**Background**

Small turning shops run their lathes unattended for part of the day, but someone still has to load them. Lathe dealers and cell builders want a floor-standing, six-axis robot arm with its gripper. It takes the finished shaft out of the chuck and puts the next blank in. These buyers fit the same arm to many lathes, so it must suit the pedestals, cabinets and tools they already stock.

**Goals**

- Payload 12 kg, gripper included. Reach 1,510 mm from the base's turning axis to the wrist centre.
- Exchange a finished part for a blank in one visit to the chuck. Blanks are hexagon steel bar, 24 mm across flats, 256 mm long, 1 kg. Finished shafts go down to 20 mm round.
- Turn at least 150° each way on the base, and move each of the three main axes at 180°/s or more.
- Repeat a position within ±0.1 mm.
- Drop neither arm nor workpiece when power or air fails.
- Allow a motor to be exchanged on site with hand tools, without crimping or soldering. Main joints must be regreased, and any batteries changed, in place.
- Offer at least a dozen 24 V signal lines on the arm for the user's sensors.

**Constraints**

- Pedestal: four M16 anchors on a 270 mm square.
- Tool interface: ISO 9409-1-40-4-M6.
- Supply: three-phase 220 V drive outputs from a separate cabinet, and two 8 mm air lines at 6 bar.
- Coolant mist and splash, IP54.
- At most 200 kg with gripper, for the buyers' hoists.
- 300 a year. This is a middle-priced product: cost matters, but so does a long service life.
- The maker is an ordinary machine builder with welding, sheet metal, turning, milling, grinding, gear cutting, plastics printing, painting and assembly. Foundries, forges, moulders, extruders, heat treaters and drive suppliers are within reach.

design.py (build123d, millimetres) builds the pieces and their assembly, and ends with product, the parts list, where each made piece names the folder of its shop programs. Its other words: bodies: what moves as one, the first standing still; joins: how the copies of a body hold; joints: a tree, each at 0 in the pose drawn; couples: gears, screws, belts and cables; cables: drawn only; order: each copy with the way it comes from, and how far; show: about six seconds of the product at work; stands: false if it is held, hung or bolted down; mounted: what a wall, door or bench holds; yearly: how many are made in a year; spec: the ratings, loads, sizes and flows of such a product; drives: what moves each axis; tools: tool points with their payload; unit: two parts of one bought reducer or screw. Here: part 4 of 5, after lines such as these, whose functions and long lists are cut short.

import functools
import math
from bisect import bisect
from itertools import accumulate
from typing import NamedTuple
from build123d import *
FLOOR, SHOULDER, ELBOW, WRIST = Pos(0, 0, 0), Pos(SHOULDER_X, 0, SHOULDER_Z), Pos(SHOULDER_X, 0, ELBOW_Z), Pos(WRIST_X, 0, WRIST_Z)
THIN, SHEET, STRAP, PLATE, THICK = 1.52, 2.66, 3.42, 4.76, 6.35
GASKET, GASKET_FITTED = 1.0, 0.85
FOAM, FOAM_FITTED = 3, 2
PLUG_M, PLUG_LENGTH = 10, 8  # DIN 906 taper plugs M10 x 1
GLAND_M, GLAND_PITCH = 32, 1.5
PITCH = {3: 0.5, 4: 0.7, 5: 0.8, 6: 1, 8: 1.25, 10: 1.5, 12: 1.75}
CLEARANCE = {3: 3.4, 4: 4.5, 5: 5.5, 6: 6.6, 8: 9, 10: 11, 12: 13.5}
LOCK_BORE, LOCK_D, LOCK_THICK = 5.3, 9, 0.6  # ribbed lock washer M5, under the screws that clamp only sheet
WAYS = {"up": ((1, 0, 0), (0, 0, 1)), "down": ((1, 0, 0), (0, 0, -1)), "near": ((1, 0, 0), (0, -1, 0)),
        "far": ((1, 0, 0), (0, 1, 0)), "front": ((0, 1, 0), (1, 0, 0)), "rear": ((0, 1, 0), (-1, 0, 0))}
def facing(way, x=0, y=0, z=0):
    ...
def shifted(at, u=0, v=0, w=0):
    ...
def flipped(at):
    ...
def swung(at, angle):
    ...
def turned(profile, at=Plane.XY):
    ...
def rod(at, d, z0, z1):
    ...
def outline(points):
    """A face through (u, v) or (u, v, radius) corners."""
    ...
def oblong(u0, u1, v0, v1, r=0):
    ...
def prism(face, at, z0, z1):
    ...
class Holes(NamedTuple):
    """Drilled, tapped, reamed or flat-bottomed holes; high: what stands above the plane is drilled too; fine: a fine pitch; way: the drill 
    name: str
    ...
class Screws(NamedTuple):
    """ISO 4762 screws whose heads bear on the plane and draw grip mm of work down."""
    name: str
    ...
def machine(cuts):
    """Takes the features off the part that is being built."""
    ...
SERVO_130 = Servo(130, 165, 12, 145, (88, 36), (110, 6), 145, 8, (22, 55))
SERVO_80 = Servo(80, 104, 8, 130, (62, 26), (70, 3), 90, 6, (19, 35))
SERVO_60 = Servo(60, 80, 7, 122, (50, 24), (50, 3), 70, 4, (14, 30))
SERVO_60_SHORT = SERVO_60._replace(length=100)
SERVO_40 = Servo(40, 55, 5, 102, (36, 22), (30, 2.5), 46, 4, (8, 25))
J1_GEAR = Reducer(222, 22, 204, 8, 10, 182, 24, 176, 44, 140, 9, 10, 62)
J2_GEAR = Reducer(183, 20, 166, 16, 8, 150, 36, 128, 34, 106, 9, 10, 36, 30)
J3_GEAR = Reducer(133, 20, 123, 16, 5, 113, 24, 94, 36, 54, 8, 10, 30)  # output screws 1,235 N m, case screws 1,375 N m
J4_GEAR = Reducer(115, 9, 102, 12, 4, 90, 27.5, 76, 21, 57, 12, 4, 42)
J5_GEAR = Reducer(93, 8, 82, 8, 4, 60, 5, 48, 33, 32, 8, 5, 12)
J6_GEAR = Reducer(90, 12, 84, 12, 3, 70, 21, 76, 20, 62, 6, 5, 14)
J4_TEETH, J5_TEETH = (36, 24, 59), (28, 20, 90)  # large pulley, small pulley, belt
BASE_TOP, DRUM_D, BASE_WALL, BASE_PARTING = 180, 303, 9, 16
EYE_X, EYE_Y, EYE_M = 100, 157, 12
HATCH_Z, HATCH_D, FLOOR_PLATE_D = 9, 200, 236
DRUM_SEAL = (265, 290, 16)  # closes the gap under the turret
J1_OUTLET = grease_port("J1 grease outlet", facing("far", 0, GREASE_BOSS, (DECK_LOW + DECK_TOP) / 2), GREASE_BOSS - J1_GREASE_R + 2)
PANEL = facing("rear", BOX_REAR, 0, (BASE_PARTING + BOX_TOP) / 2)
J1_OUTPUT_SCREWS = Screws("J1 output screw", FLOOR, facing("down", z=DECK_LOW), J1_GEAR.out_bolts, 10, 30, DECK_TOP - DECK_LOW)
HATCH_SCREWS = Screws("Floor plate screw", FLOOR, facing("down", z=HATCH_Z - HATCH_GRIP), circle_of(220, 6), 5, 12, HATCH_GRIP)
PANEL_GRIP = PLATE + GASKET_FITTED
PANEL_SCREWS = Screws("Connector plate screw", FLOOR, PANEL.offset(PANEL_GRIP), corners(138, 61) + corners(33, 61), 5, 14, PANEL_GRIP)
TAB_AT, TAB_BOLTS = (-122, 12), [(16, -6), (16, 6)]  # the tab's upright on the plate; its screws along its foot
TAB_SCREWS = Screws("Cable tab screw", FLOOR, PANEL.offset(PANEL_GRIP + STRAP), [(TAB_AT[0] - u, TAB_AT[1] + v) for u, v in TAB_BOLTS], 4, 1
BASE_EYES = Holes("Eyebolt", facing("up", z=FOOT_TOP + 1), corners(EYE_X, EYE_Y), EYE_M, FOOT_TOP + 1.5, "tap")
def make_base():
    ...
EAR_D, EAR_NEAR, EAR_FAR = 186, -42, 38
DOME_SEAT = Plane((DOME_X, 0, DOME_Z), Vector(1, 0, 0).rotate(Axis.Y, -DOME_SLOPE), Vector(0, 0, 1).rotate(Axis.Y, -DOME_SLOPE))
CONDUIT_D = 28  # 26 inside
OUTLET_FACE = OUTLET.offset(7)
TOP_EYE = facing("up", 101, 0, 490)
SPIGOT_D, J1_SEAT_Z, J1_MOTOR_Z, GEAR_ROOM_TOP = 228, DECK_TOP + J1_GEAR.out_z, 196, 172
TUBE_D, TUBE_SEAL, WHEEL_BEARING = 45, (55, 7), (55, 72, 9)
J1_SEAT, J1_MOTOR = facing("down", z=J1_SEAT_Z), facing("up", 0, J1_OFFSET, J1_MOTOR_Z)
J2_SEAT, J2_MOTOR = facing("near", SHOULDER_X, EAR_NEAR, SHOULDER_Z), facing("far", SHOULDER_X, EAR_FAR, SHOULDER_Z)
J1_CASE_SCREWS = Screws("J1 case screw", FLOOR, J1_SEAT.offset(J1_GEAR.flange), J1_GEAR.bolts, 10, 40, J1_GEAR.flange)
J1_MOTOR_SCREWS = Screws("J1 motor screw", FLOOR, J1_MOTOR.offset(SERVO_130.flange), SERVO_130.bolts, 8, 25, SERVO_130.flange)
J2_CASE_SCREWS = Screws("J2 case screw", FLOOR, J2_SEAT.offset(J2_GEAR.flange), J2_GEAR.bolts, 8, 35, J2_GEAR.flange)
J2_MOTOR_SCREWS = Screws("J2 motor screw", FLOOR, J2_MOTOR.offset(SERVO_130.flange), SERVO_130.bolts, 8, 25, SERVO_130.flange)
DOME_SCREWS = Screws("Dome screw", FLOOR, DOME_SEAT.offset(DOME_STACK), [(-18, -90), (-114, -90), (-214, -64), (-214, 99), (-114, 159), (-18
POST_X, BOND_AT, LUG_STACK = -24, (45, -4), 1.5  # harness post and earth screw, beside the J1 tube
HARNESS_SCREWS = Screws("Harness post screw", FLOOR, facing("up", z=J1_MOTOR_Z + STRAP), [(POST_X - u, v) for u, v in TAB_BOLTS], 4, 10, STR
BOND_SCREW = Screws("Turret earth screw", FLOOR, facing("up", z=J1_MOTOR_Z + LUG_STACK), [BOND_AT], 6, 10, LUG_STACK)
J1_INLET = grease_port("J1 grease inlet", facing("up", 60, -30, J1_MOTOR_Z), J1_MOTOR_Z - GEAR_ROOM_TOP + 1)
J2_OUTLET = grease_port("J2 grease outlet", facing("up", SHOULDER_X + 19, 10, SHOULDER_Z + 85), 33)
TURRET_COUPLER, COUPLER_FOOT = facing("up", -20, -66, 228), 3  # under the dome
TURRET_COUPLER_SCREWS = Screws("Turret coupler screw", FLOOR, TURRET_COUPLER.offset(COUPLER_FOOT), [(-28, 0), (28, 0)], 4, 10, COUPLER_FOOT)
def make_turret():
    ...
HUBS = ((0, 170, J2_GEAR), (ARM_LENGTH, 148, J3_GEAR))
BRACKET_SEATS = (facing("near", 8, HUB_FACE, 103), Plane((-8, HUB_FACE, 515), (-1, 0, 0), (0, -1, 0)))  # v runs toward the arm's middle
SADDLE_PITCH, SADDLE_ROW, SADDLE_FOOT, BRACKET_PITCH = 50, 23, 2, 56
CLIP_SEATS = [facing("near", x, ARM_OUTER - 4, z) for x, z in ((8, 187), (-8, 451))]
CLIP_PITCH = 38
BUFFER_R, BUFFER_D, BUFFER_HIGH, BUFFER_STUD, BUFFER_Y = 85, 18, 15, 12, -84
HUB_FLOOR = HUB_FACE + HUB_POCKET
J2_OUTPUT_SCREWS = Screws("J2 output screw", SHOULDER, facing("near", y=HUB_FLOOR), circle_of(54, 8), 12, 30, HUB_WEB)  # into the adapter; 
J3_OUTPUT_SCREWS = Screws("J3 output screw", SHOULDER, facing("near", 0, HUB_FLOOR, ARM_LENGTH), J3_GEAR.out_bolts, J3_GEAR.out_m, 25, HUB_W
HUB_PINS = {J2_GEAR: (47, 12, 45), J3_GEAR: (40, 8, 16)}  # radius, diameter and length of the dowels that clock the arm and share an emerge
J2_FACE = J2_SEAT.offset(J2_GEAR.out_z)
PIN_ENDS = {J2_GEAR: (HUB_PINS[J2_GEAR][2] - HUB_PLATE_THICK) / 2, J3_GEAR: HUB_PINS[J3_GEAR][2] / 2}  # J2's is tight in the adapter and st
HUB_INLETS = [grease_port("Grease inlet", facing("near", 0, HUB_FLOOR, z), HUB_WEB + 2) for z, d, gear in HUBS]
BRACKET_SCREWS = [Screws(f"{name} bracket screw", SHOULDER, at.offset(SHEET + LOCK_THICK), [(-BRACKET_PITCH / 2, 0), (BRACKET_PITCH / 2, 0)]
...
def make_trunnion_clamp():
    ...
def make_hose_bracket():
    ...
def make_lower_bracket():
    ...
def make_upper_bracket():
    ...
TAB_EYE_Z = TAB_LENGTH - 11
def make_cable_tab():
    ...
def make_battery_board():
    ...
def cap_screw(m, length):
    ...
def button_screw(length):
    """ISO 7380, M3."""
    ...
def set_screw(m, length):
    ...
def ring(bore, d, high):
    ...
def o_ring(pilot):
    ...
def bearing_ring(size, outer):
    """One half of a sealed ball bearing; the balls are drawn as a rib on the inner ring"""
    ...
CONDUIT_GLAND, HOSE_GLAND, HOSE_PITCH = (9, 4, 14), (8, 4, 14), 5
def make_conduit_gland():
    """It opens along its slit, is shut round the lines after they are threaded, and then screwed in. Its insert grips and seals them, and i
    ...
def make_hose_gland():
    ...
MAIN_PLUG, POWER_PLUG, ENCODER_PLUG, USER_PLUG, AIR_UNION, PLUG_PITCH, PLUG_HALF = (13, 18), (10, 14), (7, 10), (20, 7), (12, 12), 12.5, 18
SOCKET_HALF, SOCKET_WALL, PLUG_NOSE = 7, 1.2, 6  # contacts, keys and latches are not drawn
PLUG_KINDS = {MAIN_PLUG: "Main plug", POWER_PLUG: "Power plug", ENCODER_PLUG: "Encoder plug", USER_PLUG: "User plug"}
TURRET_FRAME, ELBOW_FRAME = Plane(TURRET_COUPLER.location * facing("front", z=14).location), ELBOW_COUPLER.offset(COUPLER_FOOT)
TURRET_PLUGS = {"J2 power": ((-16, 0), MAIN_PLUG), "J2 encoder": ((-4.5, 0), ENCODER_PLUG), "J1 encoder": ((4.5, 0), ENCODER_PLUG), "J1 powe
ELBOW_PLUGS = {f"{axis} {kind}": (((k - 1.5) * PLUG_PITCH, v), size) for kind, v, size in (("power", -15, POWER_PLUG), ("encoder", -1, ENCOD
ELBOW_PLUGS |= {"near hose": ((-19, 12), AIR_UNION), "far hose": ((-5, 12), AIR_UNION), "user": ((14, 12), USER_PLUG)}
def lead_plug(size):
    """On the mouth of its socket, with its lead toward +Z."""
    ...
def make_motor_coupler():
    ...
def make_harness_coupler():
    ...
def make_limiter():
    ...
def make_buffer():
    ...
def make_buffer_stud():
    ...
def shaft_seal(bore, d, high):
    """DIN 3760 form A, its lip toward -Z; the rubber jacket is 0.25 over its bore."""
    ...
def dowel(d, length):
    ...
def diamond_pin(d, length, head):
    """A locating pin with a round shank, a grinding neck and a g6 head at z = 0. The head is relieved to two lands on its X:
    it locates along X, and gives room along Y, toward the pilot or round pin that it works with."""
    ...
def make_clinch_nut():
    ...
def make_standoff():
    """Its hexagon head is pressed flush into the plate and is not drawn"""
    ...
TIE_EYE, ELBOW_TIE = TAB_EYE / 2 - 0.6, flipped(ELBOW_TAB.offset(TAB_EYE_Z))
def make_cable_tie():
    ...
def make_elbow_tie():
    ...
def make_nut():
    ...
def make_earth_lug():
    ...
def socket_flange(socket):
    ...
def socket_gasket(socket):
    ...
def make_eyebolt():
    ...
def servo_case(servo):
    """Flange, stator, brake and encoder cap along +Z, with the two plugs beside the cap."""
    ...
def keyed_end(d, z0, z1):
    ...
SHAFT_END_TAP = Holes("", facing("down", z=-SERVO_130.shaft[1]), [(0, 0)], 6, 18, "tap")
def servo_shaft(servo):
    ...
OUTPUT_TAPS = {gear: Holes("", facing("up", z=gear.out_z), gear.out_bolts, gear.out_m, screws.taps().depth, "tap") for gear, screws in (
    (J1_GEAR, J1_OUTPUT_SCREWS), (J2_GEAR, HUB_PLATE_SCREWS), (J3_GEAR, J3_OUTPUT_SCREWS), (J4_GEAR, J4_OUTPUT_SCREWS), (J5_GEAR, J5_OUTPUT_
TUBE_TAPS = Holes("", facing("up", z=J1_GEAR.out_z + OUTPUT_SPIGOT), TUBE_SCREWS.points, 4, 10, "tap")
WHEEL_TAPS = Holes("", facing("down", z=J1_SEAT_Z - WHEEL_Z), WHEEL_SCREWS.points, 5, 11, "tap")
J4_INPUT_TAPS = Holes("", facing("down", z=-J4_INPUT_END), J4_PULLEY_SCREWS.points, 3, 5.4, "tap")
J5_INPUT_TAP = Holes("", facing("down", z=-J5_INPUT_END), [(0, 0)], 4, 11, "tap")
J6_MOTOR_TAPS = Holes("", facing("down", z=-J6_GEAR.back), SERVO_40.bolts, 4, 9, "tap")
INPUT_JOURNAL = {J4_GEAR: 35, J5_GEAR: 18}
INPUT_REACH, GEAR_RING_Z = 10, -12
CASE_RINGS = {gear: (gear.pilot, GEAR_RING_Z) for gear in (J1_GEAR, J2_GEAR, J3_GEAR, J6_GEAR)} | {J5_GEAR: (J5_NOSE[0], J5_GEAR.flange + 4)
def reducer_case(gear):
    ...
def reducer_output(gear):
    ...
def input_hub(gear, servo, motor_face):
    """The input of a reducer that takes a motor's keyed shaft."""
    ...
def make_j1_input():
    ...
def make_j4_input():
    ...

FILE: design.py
def make_j5_input():
    with BuildPart() as shaft:
        add(rod(Plane.XY, INPUT_JOURNAL[J5_GEAR], -J5_COLLAR, INPUT_REACH))
        add(keyed_end(J5_GEAR.input_d, -J5_INPUT_END, -J5_COLLAR))
        machine([J5_INPUT_TAP])
    return shaft.part


def saddle(bore, pitch, m, width, liner, flat=0):
    """A two-hole saddle clamp, lower than round by flat; the rubber liner is its second part."""
    def arch(r, low):
        return outline([(-r, low), (r, low), *((u, bore / 2 + r - flat, r - flat / 2 - 0.01) for u in (r, -r))])
    with BuildPart() as part:
        if liner:
            add(prism(arch(bore / 2 + 1.5, 0.5), facing("near"), -width / 2 - 1.5, width / 2 + 1.5))
        else:
            with BuildSketch():
                SlotCenterToCenter(pitch, width)
                with Locations((-pitch / 2, 0), (pitch / 2, 0)):
                    Circle(CLEARANCE[m] / 2, mode=Mode.SUBTRACT)
            extrude(amount=SADDLE_FOOT)
            add(prism(arch(bore / 2 + 3, 0), facing("near"), -width / 2, width / 2))
        add(prism(arch(bore / 2 + 1.5 * (not liner), -1), facing("near"), -width, width), mode=Mode.SUBTRACT)
    return part.part


def heavy_socket(socket, pins):
    """Male contacts, so that the cabinet's live side is the shrouded one; pins: (diameter, places)."""
    half, wall = socket.opening / 2 - 2, socket.pitch / 2 - 5.5
    with BuildPart() as part:
        extrude(socket_flange(socket), 4, dir=(0, 0, 1))
        add(prism(oblong(-21, 21, -wall, wall, 5), Plane.XY, 4, 17))
        add(prism(oblong(-18, 18, 3 - wall, wall - 3, 3), Plane.XY, 9, 18), mode=Mode.SUBTRACT)
        add(prism(oblong(-16.5, 16.5, -half, half, 2), Plane.XY, -22, 20))
        add(prism(oblong(-15, 15, 1.5 - half, half - 1.5, 1), Plane.XY, 11, 21), mode=Mode.SUBTRACT)
        add([rod(facing("up", *point), d, 11, 19) for d, points in pins for point in points])
        for side in (-1, 1):  # the two locking levers
            hook = [(side * (wall + v), w) for v, w in ((-22, 22), (-18, 19), (-12, 19), (-12, 8), (-3, 6), (22, 13), (34, 13), (34, 16), (22, 18), (4, 26), (-16, 29), (-22, 27))]
            for x in (-23, 21):
                add(prism(outline(hook), facing("front"), x, x + 2))
            add(prism(oblong(*sorted((side * (wall + 22), side * (wall + 34))), 13, 16), facing("front"), -22, 22))
    return part.part


def grid(columns, rows, du, dv, v=0):
    return [((i - (columns - 1) / 2) * du, v + (k - (rows - 1) / 2) * dv) for i in range(columns) for k in range(rows)]


POWER_PINS, SIGNAL_PINS = [(4, grid(3, 2, 9, 16, 20)), (2.5, grid(4, 2, 6.5, 7, -8)), (1.6, grid(6, 3, 4.6, 5, -26))], [(1.6, grid(6, 7, 4.6, 7))]


def fitting(m, af, head, out, back, bore, passage=0):
    """A fitting that screws into a plate: hexagon and body outside, thread and tail inside."""
    with BuildPart() as part:
        with BuildSketch():
            RegularPolygon(af / 2, 6, major_radius=False)
        extrude(amount=head)
        add(turned([(0, -back), (m / 2 - 1, -back, C), (m / 2 - 1, -6), (m / 2, -6), (m / 2, out, C), (0, out)]))
        add(rod(Plane.XY, bore, out - 8, out + 1), mode=Mode.SUBTRACT)
        if passage:
            Hole(passage / 2)
    return part.part


# ================================================================ assembly
def on(link, at, points):
    return [link * shifted(at, *point).location for point in points]


def screwed(*groups):
    return [place * cap_screw(group.m, group.length) for group in groups for place in group.places()]


def locked(*groups):
    return [place * Pos(0, 0, -LOCK_THICK) * ring(LOCK_BORE, LOCK_D, LOCK_THICK) for group in groups for place in group.places()]


def ring_in(pilot, z):
    return Pos(0, 0, z) * o_ring(pilot)


def copies(places, piece):
    return [place * piece for place in places]


J1_UNIT, J2_UNIT, J3_UNIT, J4_UNIT, J6_UNIT = J1_SEAT.location, J2_SEAT.location, ELBOW * J3_SEAT.location, ELBOW * J4_SEAT.location, WRIST * J6_SEAT.location
J5_UNIT = WRIST * J5_SEAT.location
J4_INPUT = J4_UNIT * Rot(0, 0, -90 - mesh_angles(J4_TEETH)[0])
J5_INPUT = J5_UNIT * Rot(0, 0, 180 - mesh_angles(J5_TEETH)[0])
J4_SHAFT = ELBOW * J4_MOTOR.location * Rot(0, 0, 90 + mesh_angles(J4_TEETH)[1])
J5_SHAFT = WRIST * J5_MOTOR.location * Rot(0, 0, 180 - mesh_angles(J5_TEETH)[1])
SMALL_PULLEYS = [ELBOW * J4_SMALL_PLACE, WRIST * J5_SMALL_PLACE * Rot(180, 0, 0)]
J5_PULLEY_TOP = Plane(WRIST * J5_PULLEY_PLACE).offset(J5_PULLEY_FLOOR)
PINION_SCREW = Screws("Pinion screw", FLOOR, flipped(Plane(PINION_PLACE)).offset(PINION_WASHER[2]), [(0, 0)], 6, 16, PINION_WASHER[2] + 0.5)
J5_PULLEY_SCREW = Screws("J5 pulley screw", FLOOR, J5_PULLEY_TOP.offset(1.2), [(0, 0)], 4, 10, 1.7)
SADDLES = [SHOULDER * at.location for at in SADDLE_SEATS] + [SHOULDER * at.location * BRACKET_RAMP.location for at in BRACKET_SEATS]
HUB_CAPS = [SHOULDER * facing("near", 0, HUB_FLOOR, z).location for z, d, gear in HUBS]
CLINCHES = [place for at in BRACKET_SEATS for place in on(SHOULDER * at.location, flipped(BRACKET_RAMP.offset(-SHEET)), SADDLE_POINTS)]
CLIPS = [SHOULDER * at.location for at in CLIP_SEATS]
BARS = [WRIST * at.offset(BAR_HIGH).location for at in GRIPPERS]
CLAWS = [WRIST * jaw * Plane((0, side * CLAW_PITCH / 2 + CLAW_WIDTH / 2, 0), (1, 0, 0), (0, -1, 0)).location for jaw in JAWS for side in (-1, 1)]
GASKET_SINK = (GASKET_FITTED - GASKET) / 2
PLUGS = [J1_OUTLET.at.location, J1_INLET.at.location, J2_OUTLET.at.location, SHOULDER * HUB_INLETS[0].at.location]
J3_PLUGS = [SHOULDER * HUB_INLETS[1].at.location, ELBOW * J3_OUTLET.at.location]
BUFFERS = [SHOULDER * taps.at.location for taps in BUFFER_TAPS]
WHEEL_BEARING_PLACE, J4_BEARING_PLACE = Pos(0, 0, WHEEL_Z + WHEEL_SHOULDER), ELBOW * J4_BEARING_SEAT.offset(-J4_BEARING[2]).location
J5_BEARING_PLACE = WRIST * facing("far", y=J5_BEARING_Y).location
TOOL_PINS = [*(place for drop in (ADAPTER_THICK, ADAPTER_THICK + POST_LENGTH) for place in on(WRIST, TOOL_FACE.offset(drop - TOOL_PIN[1] / 2), POST_PINS)),
             *(WRIST * shifted(at, *GRIPPER_PINS[0], -TOOL_PIN[1] / 2).location for at in GRIPPERS)]
DIAMOND_PINS = [WRIST * swung(flipped(shifted(at, *GRIPPER_PINS[1], TOOL_PIN[1] / 2)), 90).location for at in GRIPPERS]  # each gripper sits on one round and one diamond pin


def plug_mouths(size):
    """Where the plugs of one size sit, by lead and side: the harness comes to a socket at -1, and the motor's own lead leaves it at 1."""
    return {(name, side): link * (shifted(at, *place) if side > 0 else flipped(shifted(at, *place))).offset(SOCKET_HALF).location
            for link, at, plugs in ((FLOOR, TURRET_FRAME, TURRET_PLUGS), (ELBOW, ELBOW_FRAME, ELBOW_PLUGS)) for name, (place, kind) in plugs.items() if kind == size for side in (-1, 1)}


def hub_dowel(place, gear):
    """The pilot centres the reducer's output, so the pin's head in it only bears round the axis"""
    r, d, length = HUB_PINS[gear]
    return place * Pos(0, r, gear.out_z - PIN_ENDS[gear]) * diamond_pin(d, length, PIN_ENDS[gear])


if __name__ == "__main__":
    assembly = Compound(children=[
        FLOOR * make_base(),  # Base-1
        facing("down", z=BASE_TOP - 0.5).location * shaft_seal(*DRUM_SEAL),  # Drum seal-1
        facing("down", z=HATCH_Z - GASKET_SINK).location * make_floor_gasket(),  # Floor gasket-1
        facing("down", z=HATCH_Z - GASKET_FITTED).location * make_floor_plate(),  # Floor plate-1
        *locked(HATCH_SCREWS),  # Floor plate lock washer
        *screwed(HATCH_SCREWS),  # Floor plate screw
        CLAMP_SEAT.location * make_harness_clamp(),  # Harness clamp-1
        *copies([*(place * Rot(0, 0, 90) for place in on(FLOOR, BASE_EYES.at, BASE_EYES.points)), TOP_EYE.location], make_eyebolt()),  # Eyebolt
        PANEL.offset(GASKET_SINK).location * make_connector_gasket(),  # Connector gasket-1
        PANEL.offset(GASKET_FITTED).location * make_connector_plate(),  # Connector plate-1
        *screwed(PANEL_SCREWS),  # Connector plate screw
        shifted(PANEL_TOP, *POWER_SOCKET.at, GASKET_SINK).location * socket_gasket(POWER_SOCKET),  # Power socket gasket-1
        shifted(PANEL_TOP, *SIGNAL_SOCKET.at, GASKET_SINK).location * socket_gasket(SIGNAL_SOCKET),  # Socket gasket-1
        shifted(SOCKET_SEAT, *POWER_SOCKET.at).location * heavy_socket(POWER_SOCKET, POWER_PINS),  # Power socket-1
        shifted(SOCKET_SEAT, *SIGNAL_SOCKET.at).location * heavy_socket(SIGNAL_SOCKET, SIGNAL_PINS),  # Cabinet socket-1
        *screwed(SOCKET_SCREWS),  # Socket screw
        *copies(on(FLOOR, PANEL_TOP, AIR_INLETS), fitting(14, 17, 5, 15, 16, 8, passage=6)),  # Air bulkhead
        *copies(on(FLOOR, PANEL_TOP, VENT), fitting(16, 20, 9, 10, 8, 3)),  # Vent plug
        *copies(on(FLOOR, PANEL_TOP, EARTH), ring(6.7, 11, 1)),  # Earth seal
        *screwed(EARTH_SCREW),  # Earth screw
        *copies([at.location for at in (EARTH_STUD, BOND)], ring(6.4, 11, 0.7)),  # Earth lock washer
        *copies([at.offset(0.7).location for at in (EARTH_STUD, BOND)], make_earth_lug()),  # Earth lug
        EARTH_STUD.offset(LUG_STACK).location * make_nut(),  # Earth nut-1
        *copies([place * Rot(0, 0, 180) for place in (shifted(PANEL_TOP, *TAB_AT).location, Pos(POST_X, 0, J1_MOTOR_Z), ELBOW * ELBOW_TAB.location)], make_cable_tab()),  # Cable tab
        *screwed(TAB_SCREWS),  # Cable tab screw
        LID_TOP.offset(GASKET_SINK - PANEL_GRIP).location * make_battery_gasket(),  # Battery gasket-1
        LID_TOP.offset(-PLATE).location * make_battery_lid(),  # Battery lid-1
        *screwed(LID_SCREWS),  # Battery lid screw

        *copies(on(FLOOR, BOARD_SEAT.offset(-STANDOFF[1]), BOARD_HOLES), make_standoff()),  # Board standoff
        BOARD_SEAT.location * make_battery_board(),  # Battery board-1
        *screwed(BOARD_SCREWS),  # Board screw

        J1_UNIT * reducer_output(J1_GEAR),  # J1 reducer output-1
        J1_UNIT * reducer_case(J1_GEAR),  # J1 reducer case-1
        J1_UNIT * make_j1_input(),  # J1 reducer input-1
        J1_UNIT * ring_in(*CASE_RINGS[J1_GEAR]),  # J1 case seal-1
        *screwed(J1_OUTPUT_SCREWS),  # J1 output screw
        *screwed(J1_CASE_SCREWS),  # J1 case screw
        TUBE_SEAT.location * make_j1_cable_tube(),  # J1 cable tube-1
        TUBE_SEAT.location * ring_in(*J1_TUBE_RING),  # Tube ring-1
        *screwed(TUBE_SCREWS),  # Tube screw
        Pos(0, 0, WHEEL_Z) * make_centre_gear(),  # Centre gear-1
        *screwed(WHEEL_SCREWS),  # Centre gear screw
        WHEEL_BEARING_PLACE * bearing_ring(WHEEL_BEARING, True),  # Gear bearing outer ring-1
        WHEEL_BEARING_PLACE * bearing_ring(WHEEL_BEARING, False),  # Gear bearing inner ring-1
        FLOOR * make_turret(),  # Turret-1
        Pos(0, 0, J1_MOTOR_Z - TUBE_SEAL[1] - 0.5) * shaft_seal(TUBE_D, *TUBE_SEAL),  # Tube seal-1
        *copies([J1_MOTOR.location, J2_MOTOR.location * Rot(0, 0, 180)], servo_case(SERVO_130)),  # Main motor
        *copies([J1_SHAFT, J2_MOTOR.location], servo_shaft(SERVO_130)),  # Main motor shaft
        *copies([J1_MOTOR.offset(-3).location, J2_MOTOR.offset(-3).location], o_ring(SERVO_130.pilot[0])),  # Motor seal
        PINION_PLACE * make_pinion(),  # Pinion-1
        PINION_PLACE * Pos(0, 0, -PINION_WASHER[2]) * ring(*PINION_WASHER),  # Pinion washer-1
        *screwed(PINION_SCREW),  # Pinion screw
        *screwed(J1_MOTOR_SCREWS),  # J1 motor screw
        *copies(PLUGS, set_screw(PLUG_M, PLUG_LENGTH)),  # Grease plug
        *screwed(HARNESS_SCREWS),  # Harness post screw
        Pos(0, 0, J1_MOTOR_Z + TAB_EYE_Z) * make_cable_tie(),  # Cable tie-1
        *screwed(BOND_SCREW),  # Turret earth screw
        TURRET_COUPLER.location * make_motor_coupler(),  # Motor coupler-1
        *screwed(TURRET_COUPLER_SCREWS, ELBOW_COUPLER_SCREWS),  # Coupler screw
        DOME_SEAT.offset((FOAM_FITTED - FOAM) / 2).location * make_dome_gasket(),  # Dome gasket-1
        DOME_SEAT.offset(FOAM_FITTED).location * make_dome(),  # Dome-1
        *copies(on(FLOOR, DOME_SEAT, DOME_SCREWS.points), make_limiter()),  # Dome sleeve
        *screwed(DOME_SCREWS),  # Dome screw

        J2_UNIT * reducer_case(J2_GEAR),  # J2 reducer case-1
        J2_UNIT * reducer_output(J2_GEAR),  # J2 reducer output-1
        J2_UNIT * input_hub(J2_GEAR, SERVO_130, EAR_FAR - EAR_NEAR),  # J2 reducer input-1
        J2_UNIT * ring_in(*CASE_RINGS[J2_GEAR]),  # J2 case seal-1
        *screwed(J2_CASE_SCREWS),  # J2 case screw
        *screwed(J2_MOTOR_SCREWS),  # J2 motor screw
        J2_CLAMP.location * make_j2_lead_clamp(),  # J2 lead clamp-1
        J2_FACE.location * make_j2_output_adapter(),  # J2 output adapter-1
        *screwed(HUB_PLATE_SCREWS),  # J2 adapter screw

        SHOULDER * make_upper_arm(),  # Upper arm-1
        *screwed(J2_OUTPUT_SCREWS),  # J2 output screw
        *screwed(J3_OUTPUT_SCREWS),  # J3 output screw
        hub_dowel(J2_UNIT, J2_GEAR),  # J2 dowel-1
        hub_dowel(J3_UNIT, J3_GEAR),  # J3 dowel-1
        *copies(HUB_CAPS, make_hub_cap()),  # Hub cap
        *copies(BUFFERS, make_buffer()),  # Buffer
        *copies(BUFFERS, make_buffer_stud()),  # Buffer stud
        SHOULDER * BRACKET_SEATS[0].location * make_lower_bracket(),  # Lower bracket-1
        SHOULDER * BRACKET_SEATS[1].location * make_upper_bracket(),  # Upper bracket-1
        *copies(CLINCHES, make_clinch_nut()),  # Clinch nut
        *locked(*BRACKET_SCREWS),  # Bracket lock washer
        *screwed(*BRACKET_SCREWS),  # Bracket screw
        *copies(SADDLES, saddle(CONDUIT_D, SADDLE_PITCH, 5, 12, False)),  # Saddle
        *copies(SADDLES, saddle(CONDUIT_D, SADDLE_PITCH, 5, 12, True)),  # Saddle liner
        *screwed(*SADDLE_SCREWS),  # Saddle screw
        *locked(*RAMP_SCREWS),  # Ramp lock washer
        *screwed(*RAMP_SCREWS),  # Ramp screw
        *copies(CLIPS, saddle(16, CLIP_PITCH, 4, 13, False)),  # Hose clip
        *copies(CLIPS, saddle(16, CLIP_PITCH, 4, 13, True)),  # Hose clip liner
        *screwed(*CLIP_SCREWS),  # Clip screw

        ELBOW * make_elbow(),  # Elbow-1
        J3_UNIT * reducer_case(J3_GEAR),  # J3 reducer case-1
        J3_UNIT * reducer_output(J3_GEAR),  # J3 reducer output-1
        J3_UNIT * input_hub(J3_GEAR, SERVO_80, J3_MOTOR_Y - J3_SEAT_Y),  # J3 reducer input-1
        J3_UNIT * ring_in(*CASE_RINGS[J3_GEAR]),  # J3 case seal-1
        *screwed(J3_CASE_SCREWS),  # J3 case screw
        ELBOW * J3_MOTOR.offset(-J3_SEAL[2] - 5).location * shaft_seal(*J3_SEAL),  # J3 input seal-1
        ELBOW * J3_MOTOR.location * servo_case(SERVO_80),  # J3 motor-1
        ELBOW * J3_MOTOR.location * servo_shaft(SERVO_80),  # J3 motor shaft-1
        *screwed(J3_MOTOR_SCREWS),  # J3 motor screw
        *copies(J3_PLUGS, set_screw(PLUG_M, PLUG_LENGTH)),  # J3 grease plug
        ELBOW * J3_CAP.offset(GASKET_SINK).location * make_j3_cap_gasket(),  # J3 cap gasket-1
        ELBOW * J3_CAP.offset(GASKET_FITTED).location * make_j3_motor_cap(),  # J3 motor cap-1
        *copies(on(ELBOW, J3_CAP, J3_CAP_SCREWS.points), make_limiter()),  # J3 cap sleeve
        *screwed(J3_CAP_SCREWS),  # J3 cap screw
        ELBOW * HOOD_SEAT.offset(GASKET_SINK).location * make_hood_gasket(),  # Hood gasket-1
        ELBOW * HOOD_PLACE * make_cable_hood(),  # Cable hood-1
        *screwed(HOOD_SCREWS),  # Hood screw
        *copies([OUTLET_FACE.location, ELBOW * HOOD_INLET.location], make_conduit_gland()),  # Conduit gland
        ELBOW * ELBOW_COUPLER.location * make_harness_coupler(),  # Harness coupler-1
        *copies(plug_mouths(MAIN_PLUG).values(), lead_plug(MAIN_PLUG)),  # Main plug
        *copies(plug_mouths(POWER_PLUG).values(), lead_plug(POWER_PLUG)),  # Power plug
        *copies(plug_mouths(ENCODER_PLUG).values(), lead_plug(ENCODER_PLUG)),  # Encoder plug
        *copies(plug_mouths(USER_PLUG).values(), lead_plug(USER_PLUG)),  # User plug
        *screwed(ELBOW_TAB_SCREWS),  # Elbow tab screw
        ELBOW * ELBOW_TIE.location * make_elbow_tie(),  # Elbow tie-1
        ELBOW * BACK_SEAT.offset(GASKET_SINK).location * make_rear_gasket(),  # Rear gasket-1
        ELBOW * BACK_SEAT.offset(GASKET_FITTED).location * make_rear_cover(),  # Rear cover-1
        *screwed(BACK_SCREWS),  # Rear cover screw
        ELBOW * USER_SEAT.offset(GASKET_SINK).location * make_user_gasket(),  # User gasket-1
        ELBOW * USER_SEAT.offset(GASKET_FITTED).location * make_user_plate(),  # User plate-1
        *screwed(USER_SCREWS),  # User plate screw
        *copies(on(ELBOW, USER_TOP, USER_SOCKET), fitting(20, 24, 4, 16, 14, 16)),  # User socket

        J4_UNIT * reducer_case(J4_GEAR),  # J4 reducer case-1
        J4_UNIT * reducer_output(J4_GEAR),  # J4 reducer output-1
        J4_INPUT * make_j4_input(),  # J4 reducer input-1
        *screwed(J4_CASE_SCREWS),  # J4 case screw
        ELBOW * J4_PULLEY_PLACE * make_j4_pulley(),  # J4 pulley-1
        *screwed(J4_PULLEY_SCREWS),  # J4 pulley screw
        ELBOW * J4_MOTOR.offset(-PLATE).location * make_j4_motor_plate(),  # J4 motor plate-1
        ELBOW * J4_MOTOR.location * servo_case(SERVO_60),  # J4 motor-1
        J4_SHAFT * servo_shaft(SERVO_60),  # J4 motor shaft-1
        SMALL_PULLEYS[0] * motor_pulley(J4_TEETH[1]),  # J4 motor pulley-1
        *copies([place * facing("far", 0, SERVO_60.shaft[0] / 2 + 5.99, SET_SCREW_Z).location for place in SMALL_PULLEYS], set_screw(4, 6)),  # Pulley set screw
        *screwed(J4_MOTOR_SCREWS),  # J4 motor screw
        *screwed(J4_PLATE_SCREWS),  # J4 plate screw
        ELBOW * J4_BELT.location * belt(J4_TEETH),  # J4 belt-1
        ELBOW * J4_SEAL_SEAT.offset(-J4_SEAL[2] - 1).location * shaft_seal(*J4_SEAL),  # J4 seal-1
        J4_BEARING_PLACE * bearing_ring(J4_BEARING, True),  # J4 bearing outer ring-1
        J4_BEARING_PLACE * bearing_ring(J4_BEARING, False),  # J4 bearing inner ring-1
        ELBOW * J4_FACE.location * make_j4_output_flange(),  # J4 output flange-1
        *screwed(J4_OUTPUT_SCREWS),  # J4 output screw
        ELBOW * J4_FACE.offset(SPOOL_FLOOR).location * make_j4_cable_tube(),  # J4 cable tube-1
        *screwed(SLEEVE_SCREWS),  # J4 tube screw
        ELBOW * J4_FACE.location * ring_in(*SPOOL_RING),  # Forearm seal-1

        WRIST * make_forearm(),  # Forearm-1
        *screwed(ROOT_SCREWS),  # Forearm screw
        J5_UNIT * reducer_case(J5_GEAR),  # J5 reducer case-1
        J5_UNIT * reducer_output(J5_GEAR),  # J5 reducer output-1
        J5_INPUT * make_j5_input(),  # J5 reducer input-1
        J5_UNIT * ring_in(*CASE_RINGS[J5_GEAR]),  # J5 case seal-1
        *screwed(J5_CASE_SCREWS),  # J5 case screw
        WRIST * J5_PULLEY_PLACE * make_j5_pulley(),  # J5 pulley-1
        J5_PULLEY_TOP.location * ring(4.3, 16, 1.2),  # Pulley washer-1
        *screwed(J5_PULLEY_SCREW),  # J5 pulley screw
        WRIST * flipped(J5_MOTOR).location * make_j5_motor_plate(),  # J5 motor plate-1
        WRIST * J5_MOTOR.location * Rot(0, 0, -90) * servo_case(SERVO_60_SHORT),  # J5 motor-1
        J5_SHAFT * servo_shaft(SERVO_60_SHORT),  # J5 motor shaft-1
        SMALL_PULLEYS[1] * motor_pulley(J5_TEETH[1]),  # J5 motor pulley-1
        *screwed(J5_MOTOR_SCREWS),  # J5 motor screw
        *screwed(J5_PLATE_SCREWS),  # J5 plate screw
        WRIST * J5_BELT.location * belt(J5_TEETH),  # J5 belt-1
        J5_BEARING_PLACE * bearing_ring(J5_BEARING, True),  # J5 bearing outer ring-1
        J5_BEARING_PLACE * bearing_ring(J5_BEARING, False),  # J5 bearing inner ring-1
        WRIST * J5_SEAL_SEAT.location * shaft_seal(*J5_SEAL),  # J5 seal-1
        WRIST * BUNDLE_SEAT.location * saddle(BUNDLE_D, BUNDLE_PITCH, 4, 10, False),  # Forearm saddle-1
        WRIST * BUNDLE_SEAT.location * saddle(BUNDLE_D, BUNDLE_PITCH, 4, 10, True),  # Forearm saddle liner-1
        *screwed(BUNDLE_SCREWS),  # Forearm saddle screw
        *copies([WRIST * at.offset(GASKET_SINK).location for at in COVER_SEATS], make_wrist_gasket()),  # Wrist gasket
        *copies([WRIST * at.offset(GASKET_FITTED).location for at in COVER_SEATS], make_wrist_cover()),  # Wrist cover
        *screwed(*COVER_SCREWS),  # Wrist cover screw

        WRIST * make_wrist_body(),  # Wrist body-1
        *screwed(J5_OUTPUT_SCREWS),  # J5 output screw
        WRIST * facing("far", y=WRIST_HALF).location * make_trunnion(),  # Trunnion-1
        *screwed(TRUNNION_SCREWS),  # Trunnion screw
        WRIST * TRUNNION_CLAMP.location * make_trunnion_clamp(),  # Trunnion clamp-1
        WRIST * HOSE_OUTLET.at.location * make_hose_gland(),  # Hose gland-1
        WRIST * HOSE_SEAT.location * make_hose_bracket(),  # Hose bracket-1
        *copies(HOSE_BRACKET_SCREWS.places(), button_screw(HOSE_BRACKET_SCREWS.length)),  # Hose bracket screw
        WRIST * HOSE_SADDLE.location * saddle(2 * HOSE_D, HOSE_SADDLE_PITCH, 3, 8, False, HOSE_D),  # Hose saddle-1
        WRIST * HOSE_SADDLE.location * saddle(2 * HOSE_D, HOSE_SADDLE_PITCH, 3, 8, True, HOSE_D),  # Hose saddle liner-1
        *screwed(HOSE_SADDLE_SCREWS),  # Hose saddle screw

        J6_UNIT * reducer_case(J6_GEAR),  # J6 reducer case-1
        J6_UNIT * reducer_output(J6_GEAR),  # J6 reducer output-1
        J6_UNIT * input_hub(J6_GEAR, SERVO_40, J6_GEAR.back),  # J6 reducer input-1
        J6_UNIT * ring_in(*CASE_RINGS[J6_GEAR]),  # J6 case seal-1
        *screwed(J6_CASE_SCREWS),  # J6 case screw
        WRIST * J6_MOTOR.location * Rot(0, 0, 180) * servo_case(SERVO_40),  # J6 motor-1
        WRIST * J6_MOTOR.location * servo_shaft(SERVO_40),  # J6 motor shaft-1
        *screwed(J6_MOTOR_SCREWS),  # J6 motor screw
        WRIST * Pos(0, 0, WRIST_TOP + GASKET_SINK) * make_wrist_cap_gasket(),  # Wrist cap gasket-1
        WRIST * Pos(0, 0, WRIST_TOP + GASKET_FITTED) * make_wrist_cap(),  # Wrist cap-1
        *screwed(WRIST_CAP_SCREWS),  # Wrist cap screw
        WRIST * J6_FACE.location * make_tool_flange(),  # Tool flange-1
        *screwed(J6_OUTPUT_SCREWS),  # Flange screw

        WRIST * shifted(TOOL_FACE, *ISO_PIN[0], -7.5).location * dowel(ISO_DOWEL, 16),  # Dowel-1
        WRIST * TOOL_FACE.location * make_tool_adapter(),  # Tool adapter-1
        *screwed(ADAPTER_SCREWS),  # Adapter screw
        WRIST * TOOL_FACE.offset(ADAPTER_THICK).location * make_tool_post(),  # Tool post-1
        WRIST * VEE_PLACE * make_gripper_bracket(),  # Gripper bracket-1
        *screwed(POST_SCREWS),  # Post screw
        *copies(TOOL_PINS, dowel(*TOOL_PIN)),  # Tool dowel
        *copies(DIAMOND_PINS, diamond_pin(*TOOL_PIN, TOOL_PIN[1] / 2)),  # Gripper diamond pin
        *copies([WRIST * at.location for at in GRIPPERS], make_gripper_body()),  # Gripper
        *copies([WRIST * jaw for jaw in JAWS[::2]], make_gripper_jaw()),  # Gripper jaw
        *copies([WRIST * jaw for jaw in JAWS[1::2]], make_gripper_jaw()),  # Counter jaw
        *copies([WRIST * at.location for at in GRIPPERS], make_gripper_pinion()),  # Gripper pinion
        *screwed(*GRIPPER_SCREWS),  # Gripper screw
        *copies([WRIST * at.offset(GRIPPER_SIZE[3]).location for at in GRIPPERS], make_work_rest()),  # Work rest
        *screwed(*REST_SCREWS),  # Rest screw
        *copies(CLAWS, make_claw()),  # Claw
        *screwed(*CLAW_SCREWS),  # Claw screw
        *copies(BARS, make_workpiece()),  # Workpiece
    ])


# ================================================================ product
BLUE, YELLOW_ZINC, BLACK = "#0a50b9 paint", "#d6cc9c zinc steel", "#161616 plastic"
# Screws of reducers and motors are class 12.9, the others 8.8. Every screw, set screw and plug is set with a sealing thread locker, so that no tapped hole leaks;
# the J1, J2, J3 and J5 outputs and the trunnion get a bead of anaerobic flange sealant round their holes. Neither is drawn
# To change the grease of J1, J2 or J3 both its plugs come out, and new grease is pumped in at one until it has pushed the old through the gears and out at the other.
SCREW_SETS = {group.name: [group] for group in (
    HATCH_SCREWS, PANEL_SCREWS, SOCKET_SCREWS, EARTH_SCREW, TAB_SCREWS, BOARD_SCREWS, J1_OUTPUT_SCREWS, J1_CASE_SCREWS, TUBE_SCREWS, WHEEL_SCREWS, PINION_SCREW, J1_MOTOR_SCREWS,
    HARNESS_SCREWS, BOND_SCREW, SLEEVE_SCREWS, DOME_SCREWS, J2_CASE_SCREWS, J2_MOTOR_SCREWS, HUB_PLATE_SCREWS, J2_OUTPUT_SCREWS, J3_OUTPUT_SCREWS, J3_CASE_SCREWS, J3_MOTOR_SCREWS, J3_CAP_SCREWS, HOOD_SCREWS,
    BACK_SCREWS, USER_SCREWS, J4_CASE_SCREWS, J4_PULLEY_SCREWS, J4_MOTOR_SCREWS, J4_PLATE_SCREWS, J4_OUTPUT_SCREWS, ROOT_SCREWS, J5_CASE_SCREWS, J5_PULLEY_SCREW, J5_MOTOR_SCREWS,
    J5_PLATE_SCREWS, J5_OUTPUT_SCREWS, TRUNNION_SCREWS, J6_CASE_SCREWS, J6_MOTOR_SCREWS, WRIST_CAP_SCREWS, J6_OUTPUT_SCREWS, ADAPTER_SCREWS, POST_SCREWS,
    LID_SCREWS, ELBOW_TAB_SCREWS, BUNDLE_SCREWS, HOSE_BRACKET_SCREWS, HOSE_SADDLE_SCREWS)}
SCREW_SETS |= {"Bracket screw": BRACKET_SCREWS, "Saddle screw": SADDLE_SCREWS, "Ramp screw": RAMP_SCREWS, "Clip screw": CLIP_SCREWS, "Wrist cover screw": COVER_SCREWS,
               "Gripper screw": GRIPPER_SCREWS, "Rest screw": REST_SCREWS, "Claw screw": CLAW_SCREWS, "Coupler screw": [TURRET_COUPLER_SCREWS, ELBOW_COUPLER_SCREWS]}
COUNTS = {name: sum(len(group.points) for group in groups) for name, groups in SCREW_SETS.items()}
COUNTS |= {"Workpiece": 2, "Hub cap": 2, "Buffer": 2, "Saddle": 4, "Saddle liner": 4, "Hose clip": 2, "Hose clip liner": 2, "J3 grease plug": 2, "Grease plug": 4, "Wrist gasket": 2, "Wrist cover": 2,
           "Gripper": 2, "Work rest": 2, "Board standoff": 4, "Clinch nut": 4, "Motor seal": 2, "Main motor": 2, "Buffer stud": 2,
           "Dome sleeve": len(DOME_SCREWS.points), "J3 cap sleeve": len(J3_CAP_SCREWS.points), "Tool dowel": len(TOOL_PINS), "Gripper diamond pin": len(DIAMOND_PINS)}
LOCK_WASHERS = {f"{name} screw": f"{name} lock washer" for name in ("Floor plate", "Bracket", "Ramp")}
COUNTS |= {washer: COUNTS[screw] for screw, washer in LOCK_WASHERS.items()}
LEAD_PLUGS = {mouth: f"{kind}-{k + 1}" for size, kind in PLUG_KINDS.items() for k, mouth in enumerate(plug_mouths(size))}


def named(*names):
    """Copies by name: "Buffer" is all of them, "Buffer-2" that one."""
    return [copy for name in names for copy in ([name] if "-" in name or "@" in name else [f"{name}-{k + 1}" for k in range(COUNTS.get(name, 1))])]


def some(name, first, last):
    return [f"{name}-{k}" for k in range(first, last + 1)]


def plugs_in(sockets, *sides):
    return [copy for (name, side), copy in LEAD_PLUGS.items() if name in sockets and side in sides]


def toward(way):
    return [round(v, 6) for v in (WAYS[way][1] if isinstance(way, str) else way.z_dir if isinstance(way, Plane) else way)]


def put(way, *names, travel=400):
    return {"put": named(*names), "from": toward(way), "travel": travel}


def led(path, *names):
    return {"put": named(*names), "path": [[round(v, 4) for v in move] for move in path]}


def start(*names):
    return {"put": named(*names)}


def drive_in(name, k=0, travel=400):
    """The step that drives one set of screws."""
    first = sum(len(group.points) for group in SCREW_SETS[name][:k])
    return put(SCREW_SETS[name][k].at, *some(name, first + 1, first + len(SCREW_SETS[name][k].points)), travel=travel)


def lock_in(name, k=0):
    """The steps that lay the lock washers of one set of screws, and drive it."""
    screws = drive_in(name, k)
    return [screws | {"put": [copy.replace(name, LOCK_WASHERS[name]) for copy in screws["put"]]}, screws]


def aside(name, *steps):
    return {"group": name, "steps": list(steps)}


def made(folder, material, finish, **more):
    return {"folder": folder, "material": material, "finish": finish, **more}


def bought(name, material, finish, grams, *taps, **more):
    threads = [{"male": False, "d": holes.d, "pitch": holes.pitch, "from": list(holes.at.from_local_coords((*p, 0))), "to": list(holes.at.from_local_coords((*p, -holes.depth)))}
               for holes in taps for p in holes.points]
    return {"bought": name, "material": material, "finish": finish, "grams": grams, **({"threads": threads} if threads else {}), **more}


def stud(d, pitch, length):
    return [{"male": True, "d": d, "pitch": pitch, "from": [0, 0, 0], "to": [0, 0, -length]}]


def servo(piece, rating, grams, *taps):
    name = f"AC servo motor {rating}, 24 V brake, absolute encoder, thermal protector, totally enclosed, IP65 with its plugs, shaft seal"
    return {piece: bought(name, "aluminium", "#222222 paint", grams[0]), f"{piece} shaft": bought(name, "steel", "bright steel", grams[1], *taps)}


def reducer(axis, name, gear, grams, case=(), output=(), inlet=(), finish="bright steel"):
    return {f"{axis} reducer case": bought(name, "alloy steel", finish, grams[0], *case),
            f"{axis} reducer output": bought(name, "alloy steel", "bright steel", grams[1], OUTPUT_TAPS[gear], *output),
            f"{axis} reducer input": bought(name, "alloy steel", "bright steel", grams[2], *inlet)}


def hinge(name, on_body, moves, at, axis, span=None):
    return {"name": name, "type": "hinge", "on": on_body, "moves": moves, "at": list(at), "axis": list(axis), **({"range": list(span)} if span else {})}


def geared(follows, drive, ratio):
    return {"follows": follows, "drive": drive, "ratio": ratio, "between": [f"{drive} reducer input-1", f"{drive} reducer output-1"], "unit": True}


def unit(axis):
    return [f"{axis} reducer {part}" for part in ("case", "output", "input")]


def rings(name):
    return [f"{name} bearing {part} ring" for part in ("outer", "inner")]


def spot(link, at, u=0, v=0, w=0):
    return [round(c, 2) for c in (link * shifted(at, u, v, w).location).position]


IRON, CAST_ALU, ALU, STEEL = "ductile iron", "aluminium A356", "aluminium 6061-T6", "steel DC01"
GRIPPER_NAME = "pneumatic gripper, spring-closed cylinder with rack and pinion, 6 bar, stroke 14 mm a jaw, 250 N, push-in port for 4 mm tube"
BUFFER_NAME = "polyurethane buffer 18 x 15 on a steel disc with an M6 x 12 stud"
PULLEY_TAP = Holes("", facing("far", 0, SMALL_HUB[0] / 2, SET_SCREW_Z), [(0, 0)], 4, 6, "tap")
PIECES = {
    "Base": made("base", IRON, BLUE), "Turret": made("turret", IRON, BLUE), "Upper arm": made("upper_arm", IRON, BLUE),
    "Elbow": made("elbow", CAST_ALU, BLUE), "Rear cover": made("rear_cover", CAST_ALU, BLUE), "Cable hood": made("cable_hood", CAST_ALU, BLUE),
    "Forearm": made("forearm", CAST_ALU, BLUE), "Wrist cover": made("wrist_cover", CAST_ALU, BLUE), "Wrist body": made("wrist_body", CAST_ALU, BLUE),
    "Wrist cap": made("wrist_cap", CAST_ALU, BLUE),
    "Dome": made("dome", "ABS", BLACK), "J3 motor cap": made("j3_motor_cap", "ABS", BLACK),
    "Floor plate": made("floor_plate", STEEL, "zinc steel"), "Connector plate": made("connector_plate", "mild steel S235", YELLOW_ZINC), "Cable tab": made("cable_tab", "structural steel S355", "dark grey paint"),
    "User plate": made("user_plate", "mild steel S235", "black paint"), "Lower bracket": made("lower_bracket", STEEL, YELLOW_ZINC), "Upper bracket": made("upper_bracket", STEEL, YELLOW_ZINC),
    "J4 motor plate": made("j4_motor_plate", "mild steel S235", "zinc steel"), "J5 motor plate": made("j5_motor_plate", "mild steel S235", "zinc steel"),
    **{f"{name} gasket": made(f"{name.lower().replace(' ', '_')}_gasket", "rubber NBR", "black rubber") for name in ("Connector", "Wrist", "Wrist cap", "Rear", "Hood", "User", "Floor", "Battery", "J3 cap")},
    "Battery lid": made("battery_lid", "mild steel S235", YELLOW_ZINC), "Hose bracket": made("hose_bracket", STEEL, "zinc steel"), "J2 output adapter": made("j2_output_adapter", "steel C45", BLUE),
    "J2 lead clamp": made("j2_lead_clamp", "rubber NBR", "black rubber"), "Trunnion clamp": made("trunnion_clamp", "rubber NBR", "black rubber"),
    "Dome gasket": made("dome_gasket", "foam", "black rubber"),  # closed-cell EPDM, soft enough for the moulded rim to load it between its screws
    "Harness clamp": made("harness_clamp", "rubber NBR", "black rubber"), "Battery board": made("battery_board", "FR4", "green plastic"),
    "J1 cable tube": made("j1_cable_tube", "steel C45", "bright steel"), "J4 cable tube": made("j4_cable_tube", "acetal (POM)", "white plastic"),
    "Centre gear": made("centre_gear", "case-hardening steel 16MnCr5", "bright steel"), "Pinion": made("pinion", "case-hardening steel 16MnCr5", "bright steel"),
    "Hub cap": made("hub_cap", "acetal (POM)", "#0a50b9 plastic"),
    "Buffer": bought(BUFFER_NAME, "rubber", "black rubber", 4), "Buffer stud": bought(BUFFER_NAME, "steel", "zinc steel", 6.5, threads=stud(6, PITCH[6], BUFFER_STUD)),
    "J4 output flange": made("j4_output_flange", ALU, "grey aluminium"), "J4 pulley": made("j4_pulley", ALU, "aluminium"), "J5 pulley": made("j5_pulley", ALU, "aluminium"),
    "Trunnion": made("trunnion", "steel C45", "blackened steel"), "Tool flange": made("tool_flange", "steel C45", "blackened steel"),
    "Tool adapter": made("tool_adapter", ALU, "#4a4a4c aluminium"), "Tool post": made("tool_post", ALU, "#55555a aluminium"),
    "Gripper bracket": made("gripper_bracket", "aluminium 5052-H32", "#e8961e aluminium"), "Claw": made("claw", "aluminium 7075-T6", "#38383a aluminium"),
    "Work rest": made("work_rest", "acetal (POM)", "#c8c814 plastic"),
    **servo("Main motor", "130 flange with an O-ring groove, 1.8 kW, 220 V, 5.7 N m, 17.2 peak, 5000 rpm", (6500, 290), SHAFT_END_TAP),
    **servo("J3 motor", "80 flange, 750 W, 220 V, 2.4 N m, 7.2 peak, 5000 rpm", (2920, 180)),
    **servo("J4 motor", "60 flange, 400 W, 220 V, 1.27 N m, 3.8 peak, 6000 rpm", (1500, 100)),
    **servo("J5 motor", "60 flange, 200 W, 220 V, 0.64 N m, 1.9 peak, 6000 rpm", (1100, 100)),
    **servo("J6 motor", "40 flange, 100 W, 220 V, 0.32 N m, 0.95 peak, 6000 rpm", (560, 40)),
    **reducer("J1", "hollow cycloidal reducer 50C with main bearings, 32.54 to 1, 490 N m", J1_GEAR, (7300, 6700, 700), output=[TUBE_TAPS], inlet=[WHEEL_TAPS]),
    **reducer("J2", "cycloidal reducer 60N with main bearings, 121 to 1, 600 N m", J2_GEAR, (5800, 2700, 400), finish=BLUE),
    **reducer("J3", "cycloidal reducer 25N with main bearings, 126 to 1, 245 N m", J3_GEAR, (2300, 1500, 200)),
    **reducer("J4", "strain wave reducer, hollow unit 25 with crossed roller bearing, 50 to 1, 39 N m, bore 29", J4_GEAR, (1500, 420, 120), inlet=[J4_INPUT_TAPS]),
    **reducer("J5", "strain wave reducer, high-torque shaft unit 20 with crossed roller bearing, 50 to 1, 33 N m", J5_GEAR, (720, 300, 40), inlet=[J5_INPUT_TAP]),
    **reducer("J6", "strain wave reducer, motor unit 17 with crossed roller bearing, 50 to 1, 16 N m", J6_GEAR, (520, 330, 30), case=[J6_MOTOR_TAPS]),
    "J4 belt": bought("timing belt round-tooth 5 mm, 9 wide, endless, 295 long, 59 teeth", "rubber", "black rubber", 9),
    "J5 belt": bought("timing belt round-tooth 5 mm, 9 wide, endless, 450 long, 90 teeth", "rubber", "black rubber", 14),
    "J4 motor pulley": bought("timing pulley HTD 5M, 24 teeth, 9 mm belt, bore 14, keyway", "aluminium", "aluminium", 40, PULLEY_TAP),
    "J5 motor pulley": bought("timing pulley HTD 5M, 20 teeth, 9 mm belt, bore 14, keyway", "aluminium", "aluminium", 28, PULLEY_TAP),
    **{f"{name} bearing {part} ring": bought("thin section ball bearing {} x {} x {}, sealed".format(*size), "bearing steel", "bright steel", grams)
       for name, size, grams in (("Gear", WHEEL_BEARING, 42), ("J4", J4_BEARING, 155), ("J5", J5_BEARING, 52)) for part in ("outer", "inner")},
    **{piece: {"bought": f"ORING {round((pilot - 2 * RING_DEPTH) / RING_STRETCH)}x{RING_CORD}", "material": "rubber NBR"} for piece, pilot in (
        ("J1 case seal", J1_GEAR.pilot), ("J2 case seal", J2_GEAR.pilot), ("J3 case seal", J3_GEAR.pilot), ("J5 case seal", J5_NOSE[0]), ("J6 case seal", J6_GEAR.pilot),
        ("Motor seal", SERVO_130.pilot[0]), ("Tube ring", TUBE_PILOT[0]), ("Forearm seal", ROOT_PILOT))},
    "J3 input seal": bought("shaft seal 30 x 70 x 10, NBR", "rubber NBR", "black rubber", 36), "Drum seal": bought("shaft seal 265 x 290 x 16, NBR", "rubber NBR", "black rubber", 210),
    "Tube seal": bought("shaft seal 45 x 55 x 7, NBR", "rubber NBR", "black rubber", 10), "J4 seal": bought("shaft seal 100 x 120 x 12, NBR", "rubber NBR", "black rubber", 55),
    "J5 seal": bought("shaft seal 65 x 80 x 8, NBR", "rubber NBR", "black rubber", 21),
    **{plug: bought("taper plug DIN 906 M10 x 1, hexagon socket", "steel", "zinc steel", 4, threads=stud(PLUG_M, 1, PLUG_LENGTH)) for plug in ("Grease plug", "J3 grease plug")},
    **{piece: bought(f"hardened diamond locating pin {d} x {length}, round shank m6, head g6, {head:g} long", "alloy steel", "bright steel", grams) for piece, (d, length), head, grams in (
        ("J2 dowel", HUB_PINS[J2_GEAR][1:], PIN_ENDS[J2_GEAR], 36), ("J3 dowel", HUB_PINS[J3_GEAR][1:], PIN_ENDS[J3_GEAR], 5.2), ("Gripper diamond pin", TOOL_PIN, TOOL_PIN[1] / 2, 2.2))},
    "Pulley set screw": {"bought": "ISO4026 M4x6"},
    "Dowel": {"bought": "ISO2338 6x16"}, "Tool dowel": {"bought": "ISO2338 {}x{}".format(*TOOL_PIN)}, "Clinch nut": {"bought": "CLINCH M5"}, "Earth nut": {"bought": "ISO4032 M6"},
    "Earth seal": bought("bonded seal M6, 6.7 x 11 x 1, nitrile", "steel", "zinc steel", 0.35), "Cable tie": bought("harness tie, black nylon, 4.8 wide, 250 long", "PA6", "black plastic", 1.45),
    "Elbow tie": bought("harness tie, black nylon, 3.6 wide, 100 long", "PA6", "black plastic", 0.3, flexible=True),

    "Earth lock washer": bought("toothed lock washer DIN 6798 M6", "steel", "zinc steel", 0.3), "Earth lug": bought("ring terminal lug M6, 4 mm2", "copper", "tin", 1.6),
    "Socket gasket": bought("flange gasket for connector size 10B, NBR", "rubber NBR", "black rubber", 2),
    "Power socket gasket": bought("flange gasket for connector size 16B, NBR", "rubber NBR", "black rubber", 2.3),
    "Conduit gland": bought("split cable gland M32 x 1.5 for leads with plugs, slit insert 2 x 9 and 2 x 8, sleeve clamp 28, IP54", "PA6", "black plastic", 12, threads=stud(GLAND_M, GLAND_PITCH, CONDUIT_GLAND[0])),
    "Hose gland": bought("cable gland M16 x 1.5 with a two-hole insert, 2 x 4", "PA6", "black plastic", 6, threads=stud(HOSE_OUTLET.d, GLAND_PITCH, HOSE_GLAND[0])),
    "Harness coupler": bought("connector bracket with keyed double-ended sockets: four 6-way 250 V 13 A, four 6-way 3 A, one 16-way 2 A, two push-in unions 8 to 4", "PA6", "black plastic", 30),
    "Motor coupler": bought("connector bracket with keyed double-ended sockets: two 6-way 250 V 30 A, two 6-way 3 A", "PA6", "black plastic", 20),
    **{PLUG_KINDS[size]: bought(f"keyed latching cable plug, {rating}", "PA6", "black plastic", grams) for size, rating, grams in (
        (MAIN_PLUG, "6-way 250 V 30 A", 4), (POWER_PLUG, "6-way 250 V 13 A", 2.2), (ENCODER_PLUG, "6-way 3 A", 1), (USER_PLUG, "16-way 2 A", 2.2))},
    **{sleeve: bought("flanged compression limiter for M4, 6 x 7, flange 8", "brass", "brass", 1) for sleeve in ("Dome sleeve", "J3 cap sleeve")},
    **{washer: bought(f"ribbed lock washer M5, {LOCK_BORE} x {LOCK_D} x {LOCK_THICK}, zinc spring steel", "spring steel", "zinc steel", 0.2) for washer in LOCK_WASHERS.values()},
    "Pinion washer": bought("hardened large washer M6, {} x {} x {}, steel C45, 40 HRC, blackened".format(*PINION_WASHER), "steel", "blackened steel", 16),
    "Pulley washer": bought("large or penny washer M4, 16 x 1.2, zinc steel", "steel", "zinc steel", 2),
    "Board standoff": bought("self-clinching blind standoff, M3 thread, 12 long, zinc steel", "steel", "zinc steel", 1.1, STANDOFF_TAP),
    "Eyebolt": bought("eye bolt DIN580 M12, 340 kg, steel C15E, zinc-plated", "steel", "zinc steel", 170, threads=stud(EYE_M, PITCH[EYE_M], 20.5)),
    "Power socket": bought("heavy-duty bulkhead connector size 16B, modular, male: 6 contacts 40 A, 8 of 16 A, 18 of 10 A and earth, 250 V, two levers", "aluminium", "grey paint", 270),
    "Cabinet socket": bought("heavy-duty bulkhead connector size 10B, male: 42 contacts and earth, 250 V 10 A, two levers", "aluminium", "grey paint", 190),
    "User socket": bought("circular panel connector M20, 16 contacts, 24 V 2 A", "brass", "nickel", 35, threads=stud(20, 1, 6)),
    "Air bulkhead": bought("push-in bulkhead union for 8 mm tube, M14 x 1", "brass", "nickel", 24, threads=stud(14, 1, 6)),
    "Vent plug": bought("pressure vent plug M16 x 1", "stainless steel", "grey steel", 25, threads=stud(16, 1, 6)),
    "Saddle": bought("two-hole saddle clamp 28 mm with rubber liner", "steel", "zinc steel", 16), "Saddle liner": bought("two-hole saddle clamp 28 mm with rubber liner", "rubber", "black rubber", 3),
    "Hose clip": bought("two-hole saddle clamp 16 mm with rubber liner", "steel", "zinc steel", 11), "Hose clip liner": bought("two-hole saddle clamp 16 mm with rubber liner", "rubber", "black rubber", 2),
    **{piece + part: bought(f"two-hole saddle clamp {size} mm with rubber liner", material, finish, weight) for piece, size, grams in (("Forearm saddle", "12", (7, 1)), ("Hose saddle", "2 x 4", (3.5, 0.3)))
       for part, material, finish, weight in zip(("", " liner"), ("steel", "rubber"), ("zinc steel", "black rubber"), grams)},
    "Gripper": bought(GRIPPER_NAME, "aluminium", "#58585a paint", 560, *GRIPPER_TAPS),
    **{jaw: bought(GRIPPER_NAME, "steel", "blackened steel", 290, *JAW_TAPS) for jaw in ("Gripper jaw", "Counter jaw")}, "Gripper pinion": bought(GRIPPER_NAME, "steel", "bright steel", 11),
    "Workpiece": bought("hexagon bar blank 24 x 256", "steel", "bright steel", 1000, prop=True),
    **{name: {"bought": f"ISO4762 M{groups[0].m}x{groups[0].length}"} for name, groups in SCREW_SETS.items()},
}
PIECES["Hose bracket screw"] = {"bought": f"ISO7380 M{HOSE_BRACKET_SCREWS.m}x{HOSE_BRACKET_SCREWS.length}"}
PIECES["Dome screw"]["finish"] = BLUE
for name in ("Forearm screw", "Wrist cover screw", "Wrist cap screw", "J6 case screw", "Clip screw", "Saddle screw", "Ramp screw", "Bracket screw"):
    PIECES[name]["finish"] = "zinc steel"

JAW_BODIES = ["near jaw", "near counter jaw", "far jaw", "far counter jaw"]
PINION_BODIES = ["near pinion", "far pinion"]
JAW_COPIES = ["Gripper jaw-1", "Counter jaw-1", "Gripper jaw-2", "Counter jaw-2"]
BODIES = {
    "base": named("Base"),
    "turret": named("Turret", "J1 reducer case", "J1 case seal", "J1 case screw", "Tube seal", "Main motor", "Motor seal", "J1 motor screw", "Grease plug-2", "Grease plug-3", "Dome", "Dome sleeve", "Dome screw", "Eyebolt-5",
                    "Conduit gland-1", "Motor coupler", *plugs_in(TURRET_PLUGS, -1, 1), *some("Coupler screw", 1, 2), "Gear bearing outer ring",
                    "Cable tab-2", "Harness post screw", "Cable tie", "Earth lock washer-2", "Earth lug-2", "Turret earth screw", "Dome gasket",
                    "J2 reducer case", "J2 case seal", "J2 case screw", "J2 motor screw", "J2 lead clamp"),
    "J1 wheel": named("J1 reducer input", "Centre gear", "Centre gear screw", "Gear bearing inner ring"),
    "J1 rotor": named("Main motor shaft-1", "Pinion", "Pinion washer", "Pinion screw"),
    "J2 rotor": named("Main motor shaft-2", "J2 reducer input"),
    "upper arm": named("Upper arm", "J2 reducer output", "J3 reducer output", "J2 output screw", "J3 output screw", "J2 dowel", "J3 dowel", "Hub cap", "Clinch nut", "Buffer", "Buffer stud",
                       "J2 output adapter", "J2 adapter screw", "Grease plug-4", "J3 grease plug-1", "Lower bracket", "Upper bracket",
                       "Bracket lock washer", "Bracket screw", "Saddle", "Saddle liner", "Saddle screw", "Ramp lock washer", "Ramp screw", "Hose clip", "Hose clip liner", "Clip screw"),
    "elbow": named("Elbow", "J3 reducer case", "J3 case seal", "J3 case screw", "J3 motor", "J3 motor screw", "J3 grease plug-2", "J3 motor cap", "J3 cap sleeve", "J3 cap screw", "Cable hood", "Hood screw",
                   "Rear cover", "Rear cover screw", "User plate", "User plate screw", "User socket", "Harness coupler", *some("Coupler screw", 3, 4), "J4 reducer case", "J4 case screw", "J4 motor plate",
                   "J4 motor", "J4 motor screw", "J4 plate screw", "J4 belt", "J4 seal", "J4 bearing outer ring", "Conduit gland-2", "J3 input seal", "J3 cap gasket", "Hood gasket", "Rear gasket", "User gasket",
                   "Cable tab-3", "Elbow tab screw", "Elbow tie", *plugs_in(ELBOW_PLUGS, -1, 1)),
    "J3 rotor": named("J3 motor shaft", "J3 reducer input"),
    "J4 wheel": named("J4 reducer input", "J4 pulley", "J4 pulley screw"),
    "J4 rotor": named("J4 motor shaft", "J4 motor pulley", "Pulley set screw-1"),
    "forearm": named("Forearm", "J4 reducer output", "J4 output flange", "J4 bearing inner ring", "J4 output screw", "J4 cable tube", "J4 tube screw", "Forearm seal", "Forearm screw", "J5 reducer case", "J5 case seal",
                     "J5 case screw", "J5 motor plate", "J5 motor", "J5 motor screw", "J5 plate screw", "J5 belt", "J5 bearing outer ring", "J5 seal", "Wrist gasket", "Wrist cover", "Wrist cover screw",
                     "Forearm saddle", "Forearm saddle liner", "Forearm saddle screw"),
    "J5 wheel": named("J5 reducer input", "J5 pulley", "Pulley washer", "J5 pulley screw"),
    "J5 rotor": named("J5 motor shaft", "J5 motor pulley", "Pulley set screw-2"),
    "wrist": named("Wrist body", "J5 reducer output", "J5 output screw", "Trunnion", "Trunnion screw", "J5 bearing inner ring", "J6 reducer case", "J6 case screw", "J6 motor", "J6 motor screw",
                   "J6 case seal", "Hose gland", "Wrist cap gasket", "Wrist cap", "Wrist cap screw",
                   "Trunnion clamp", "Hose bracket", "Hose bracket screw", "Hose saddle", "Hose saddle liner", "Hose saddle screw"),
    "J6 rotor": named("J6 motor shaft", "J6 reducer input"),
    "flange": named("Tool flange", "J6 reducer output", "Flange screw", "Dowel", "Tool adapter", "Adapter screw", "Tool post", "Gripper bracket", "Post screw", "Gripper", "Gripper screw",
                    "Tool dowel", "Gripper diamond pin", "Work rest", "Rest screw", "Workpiece"),
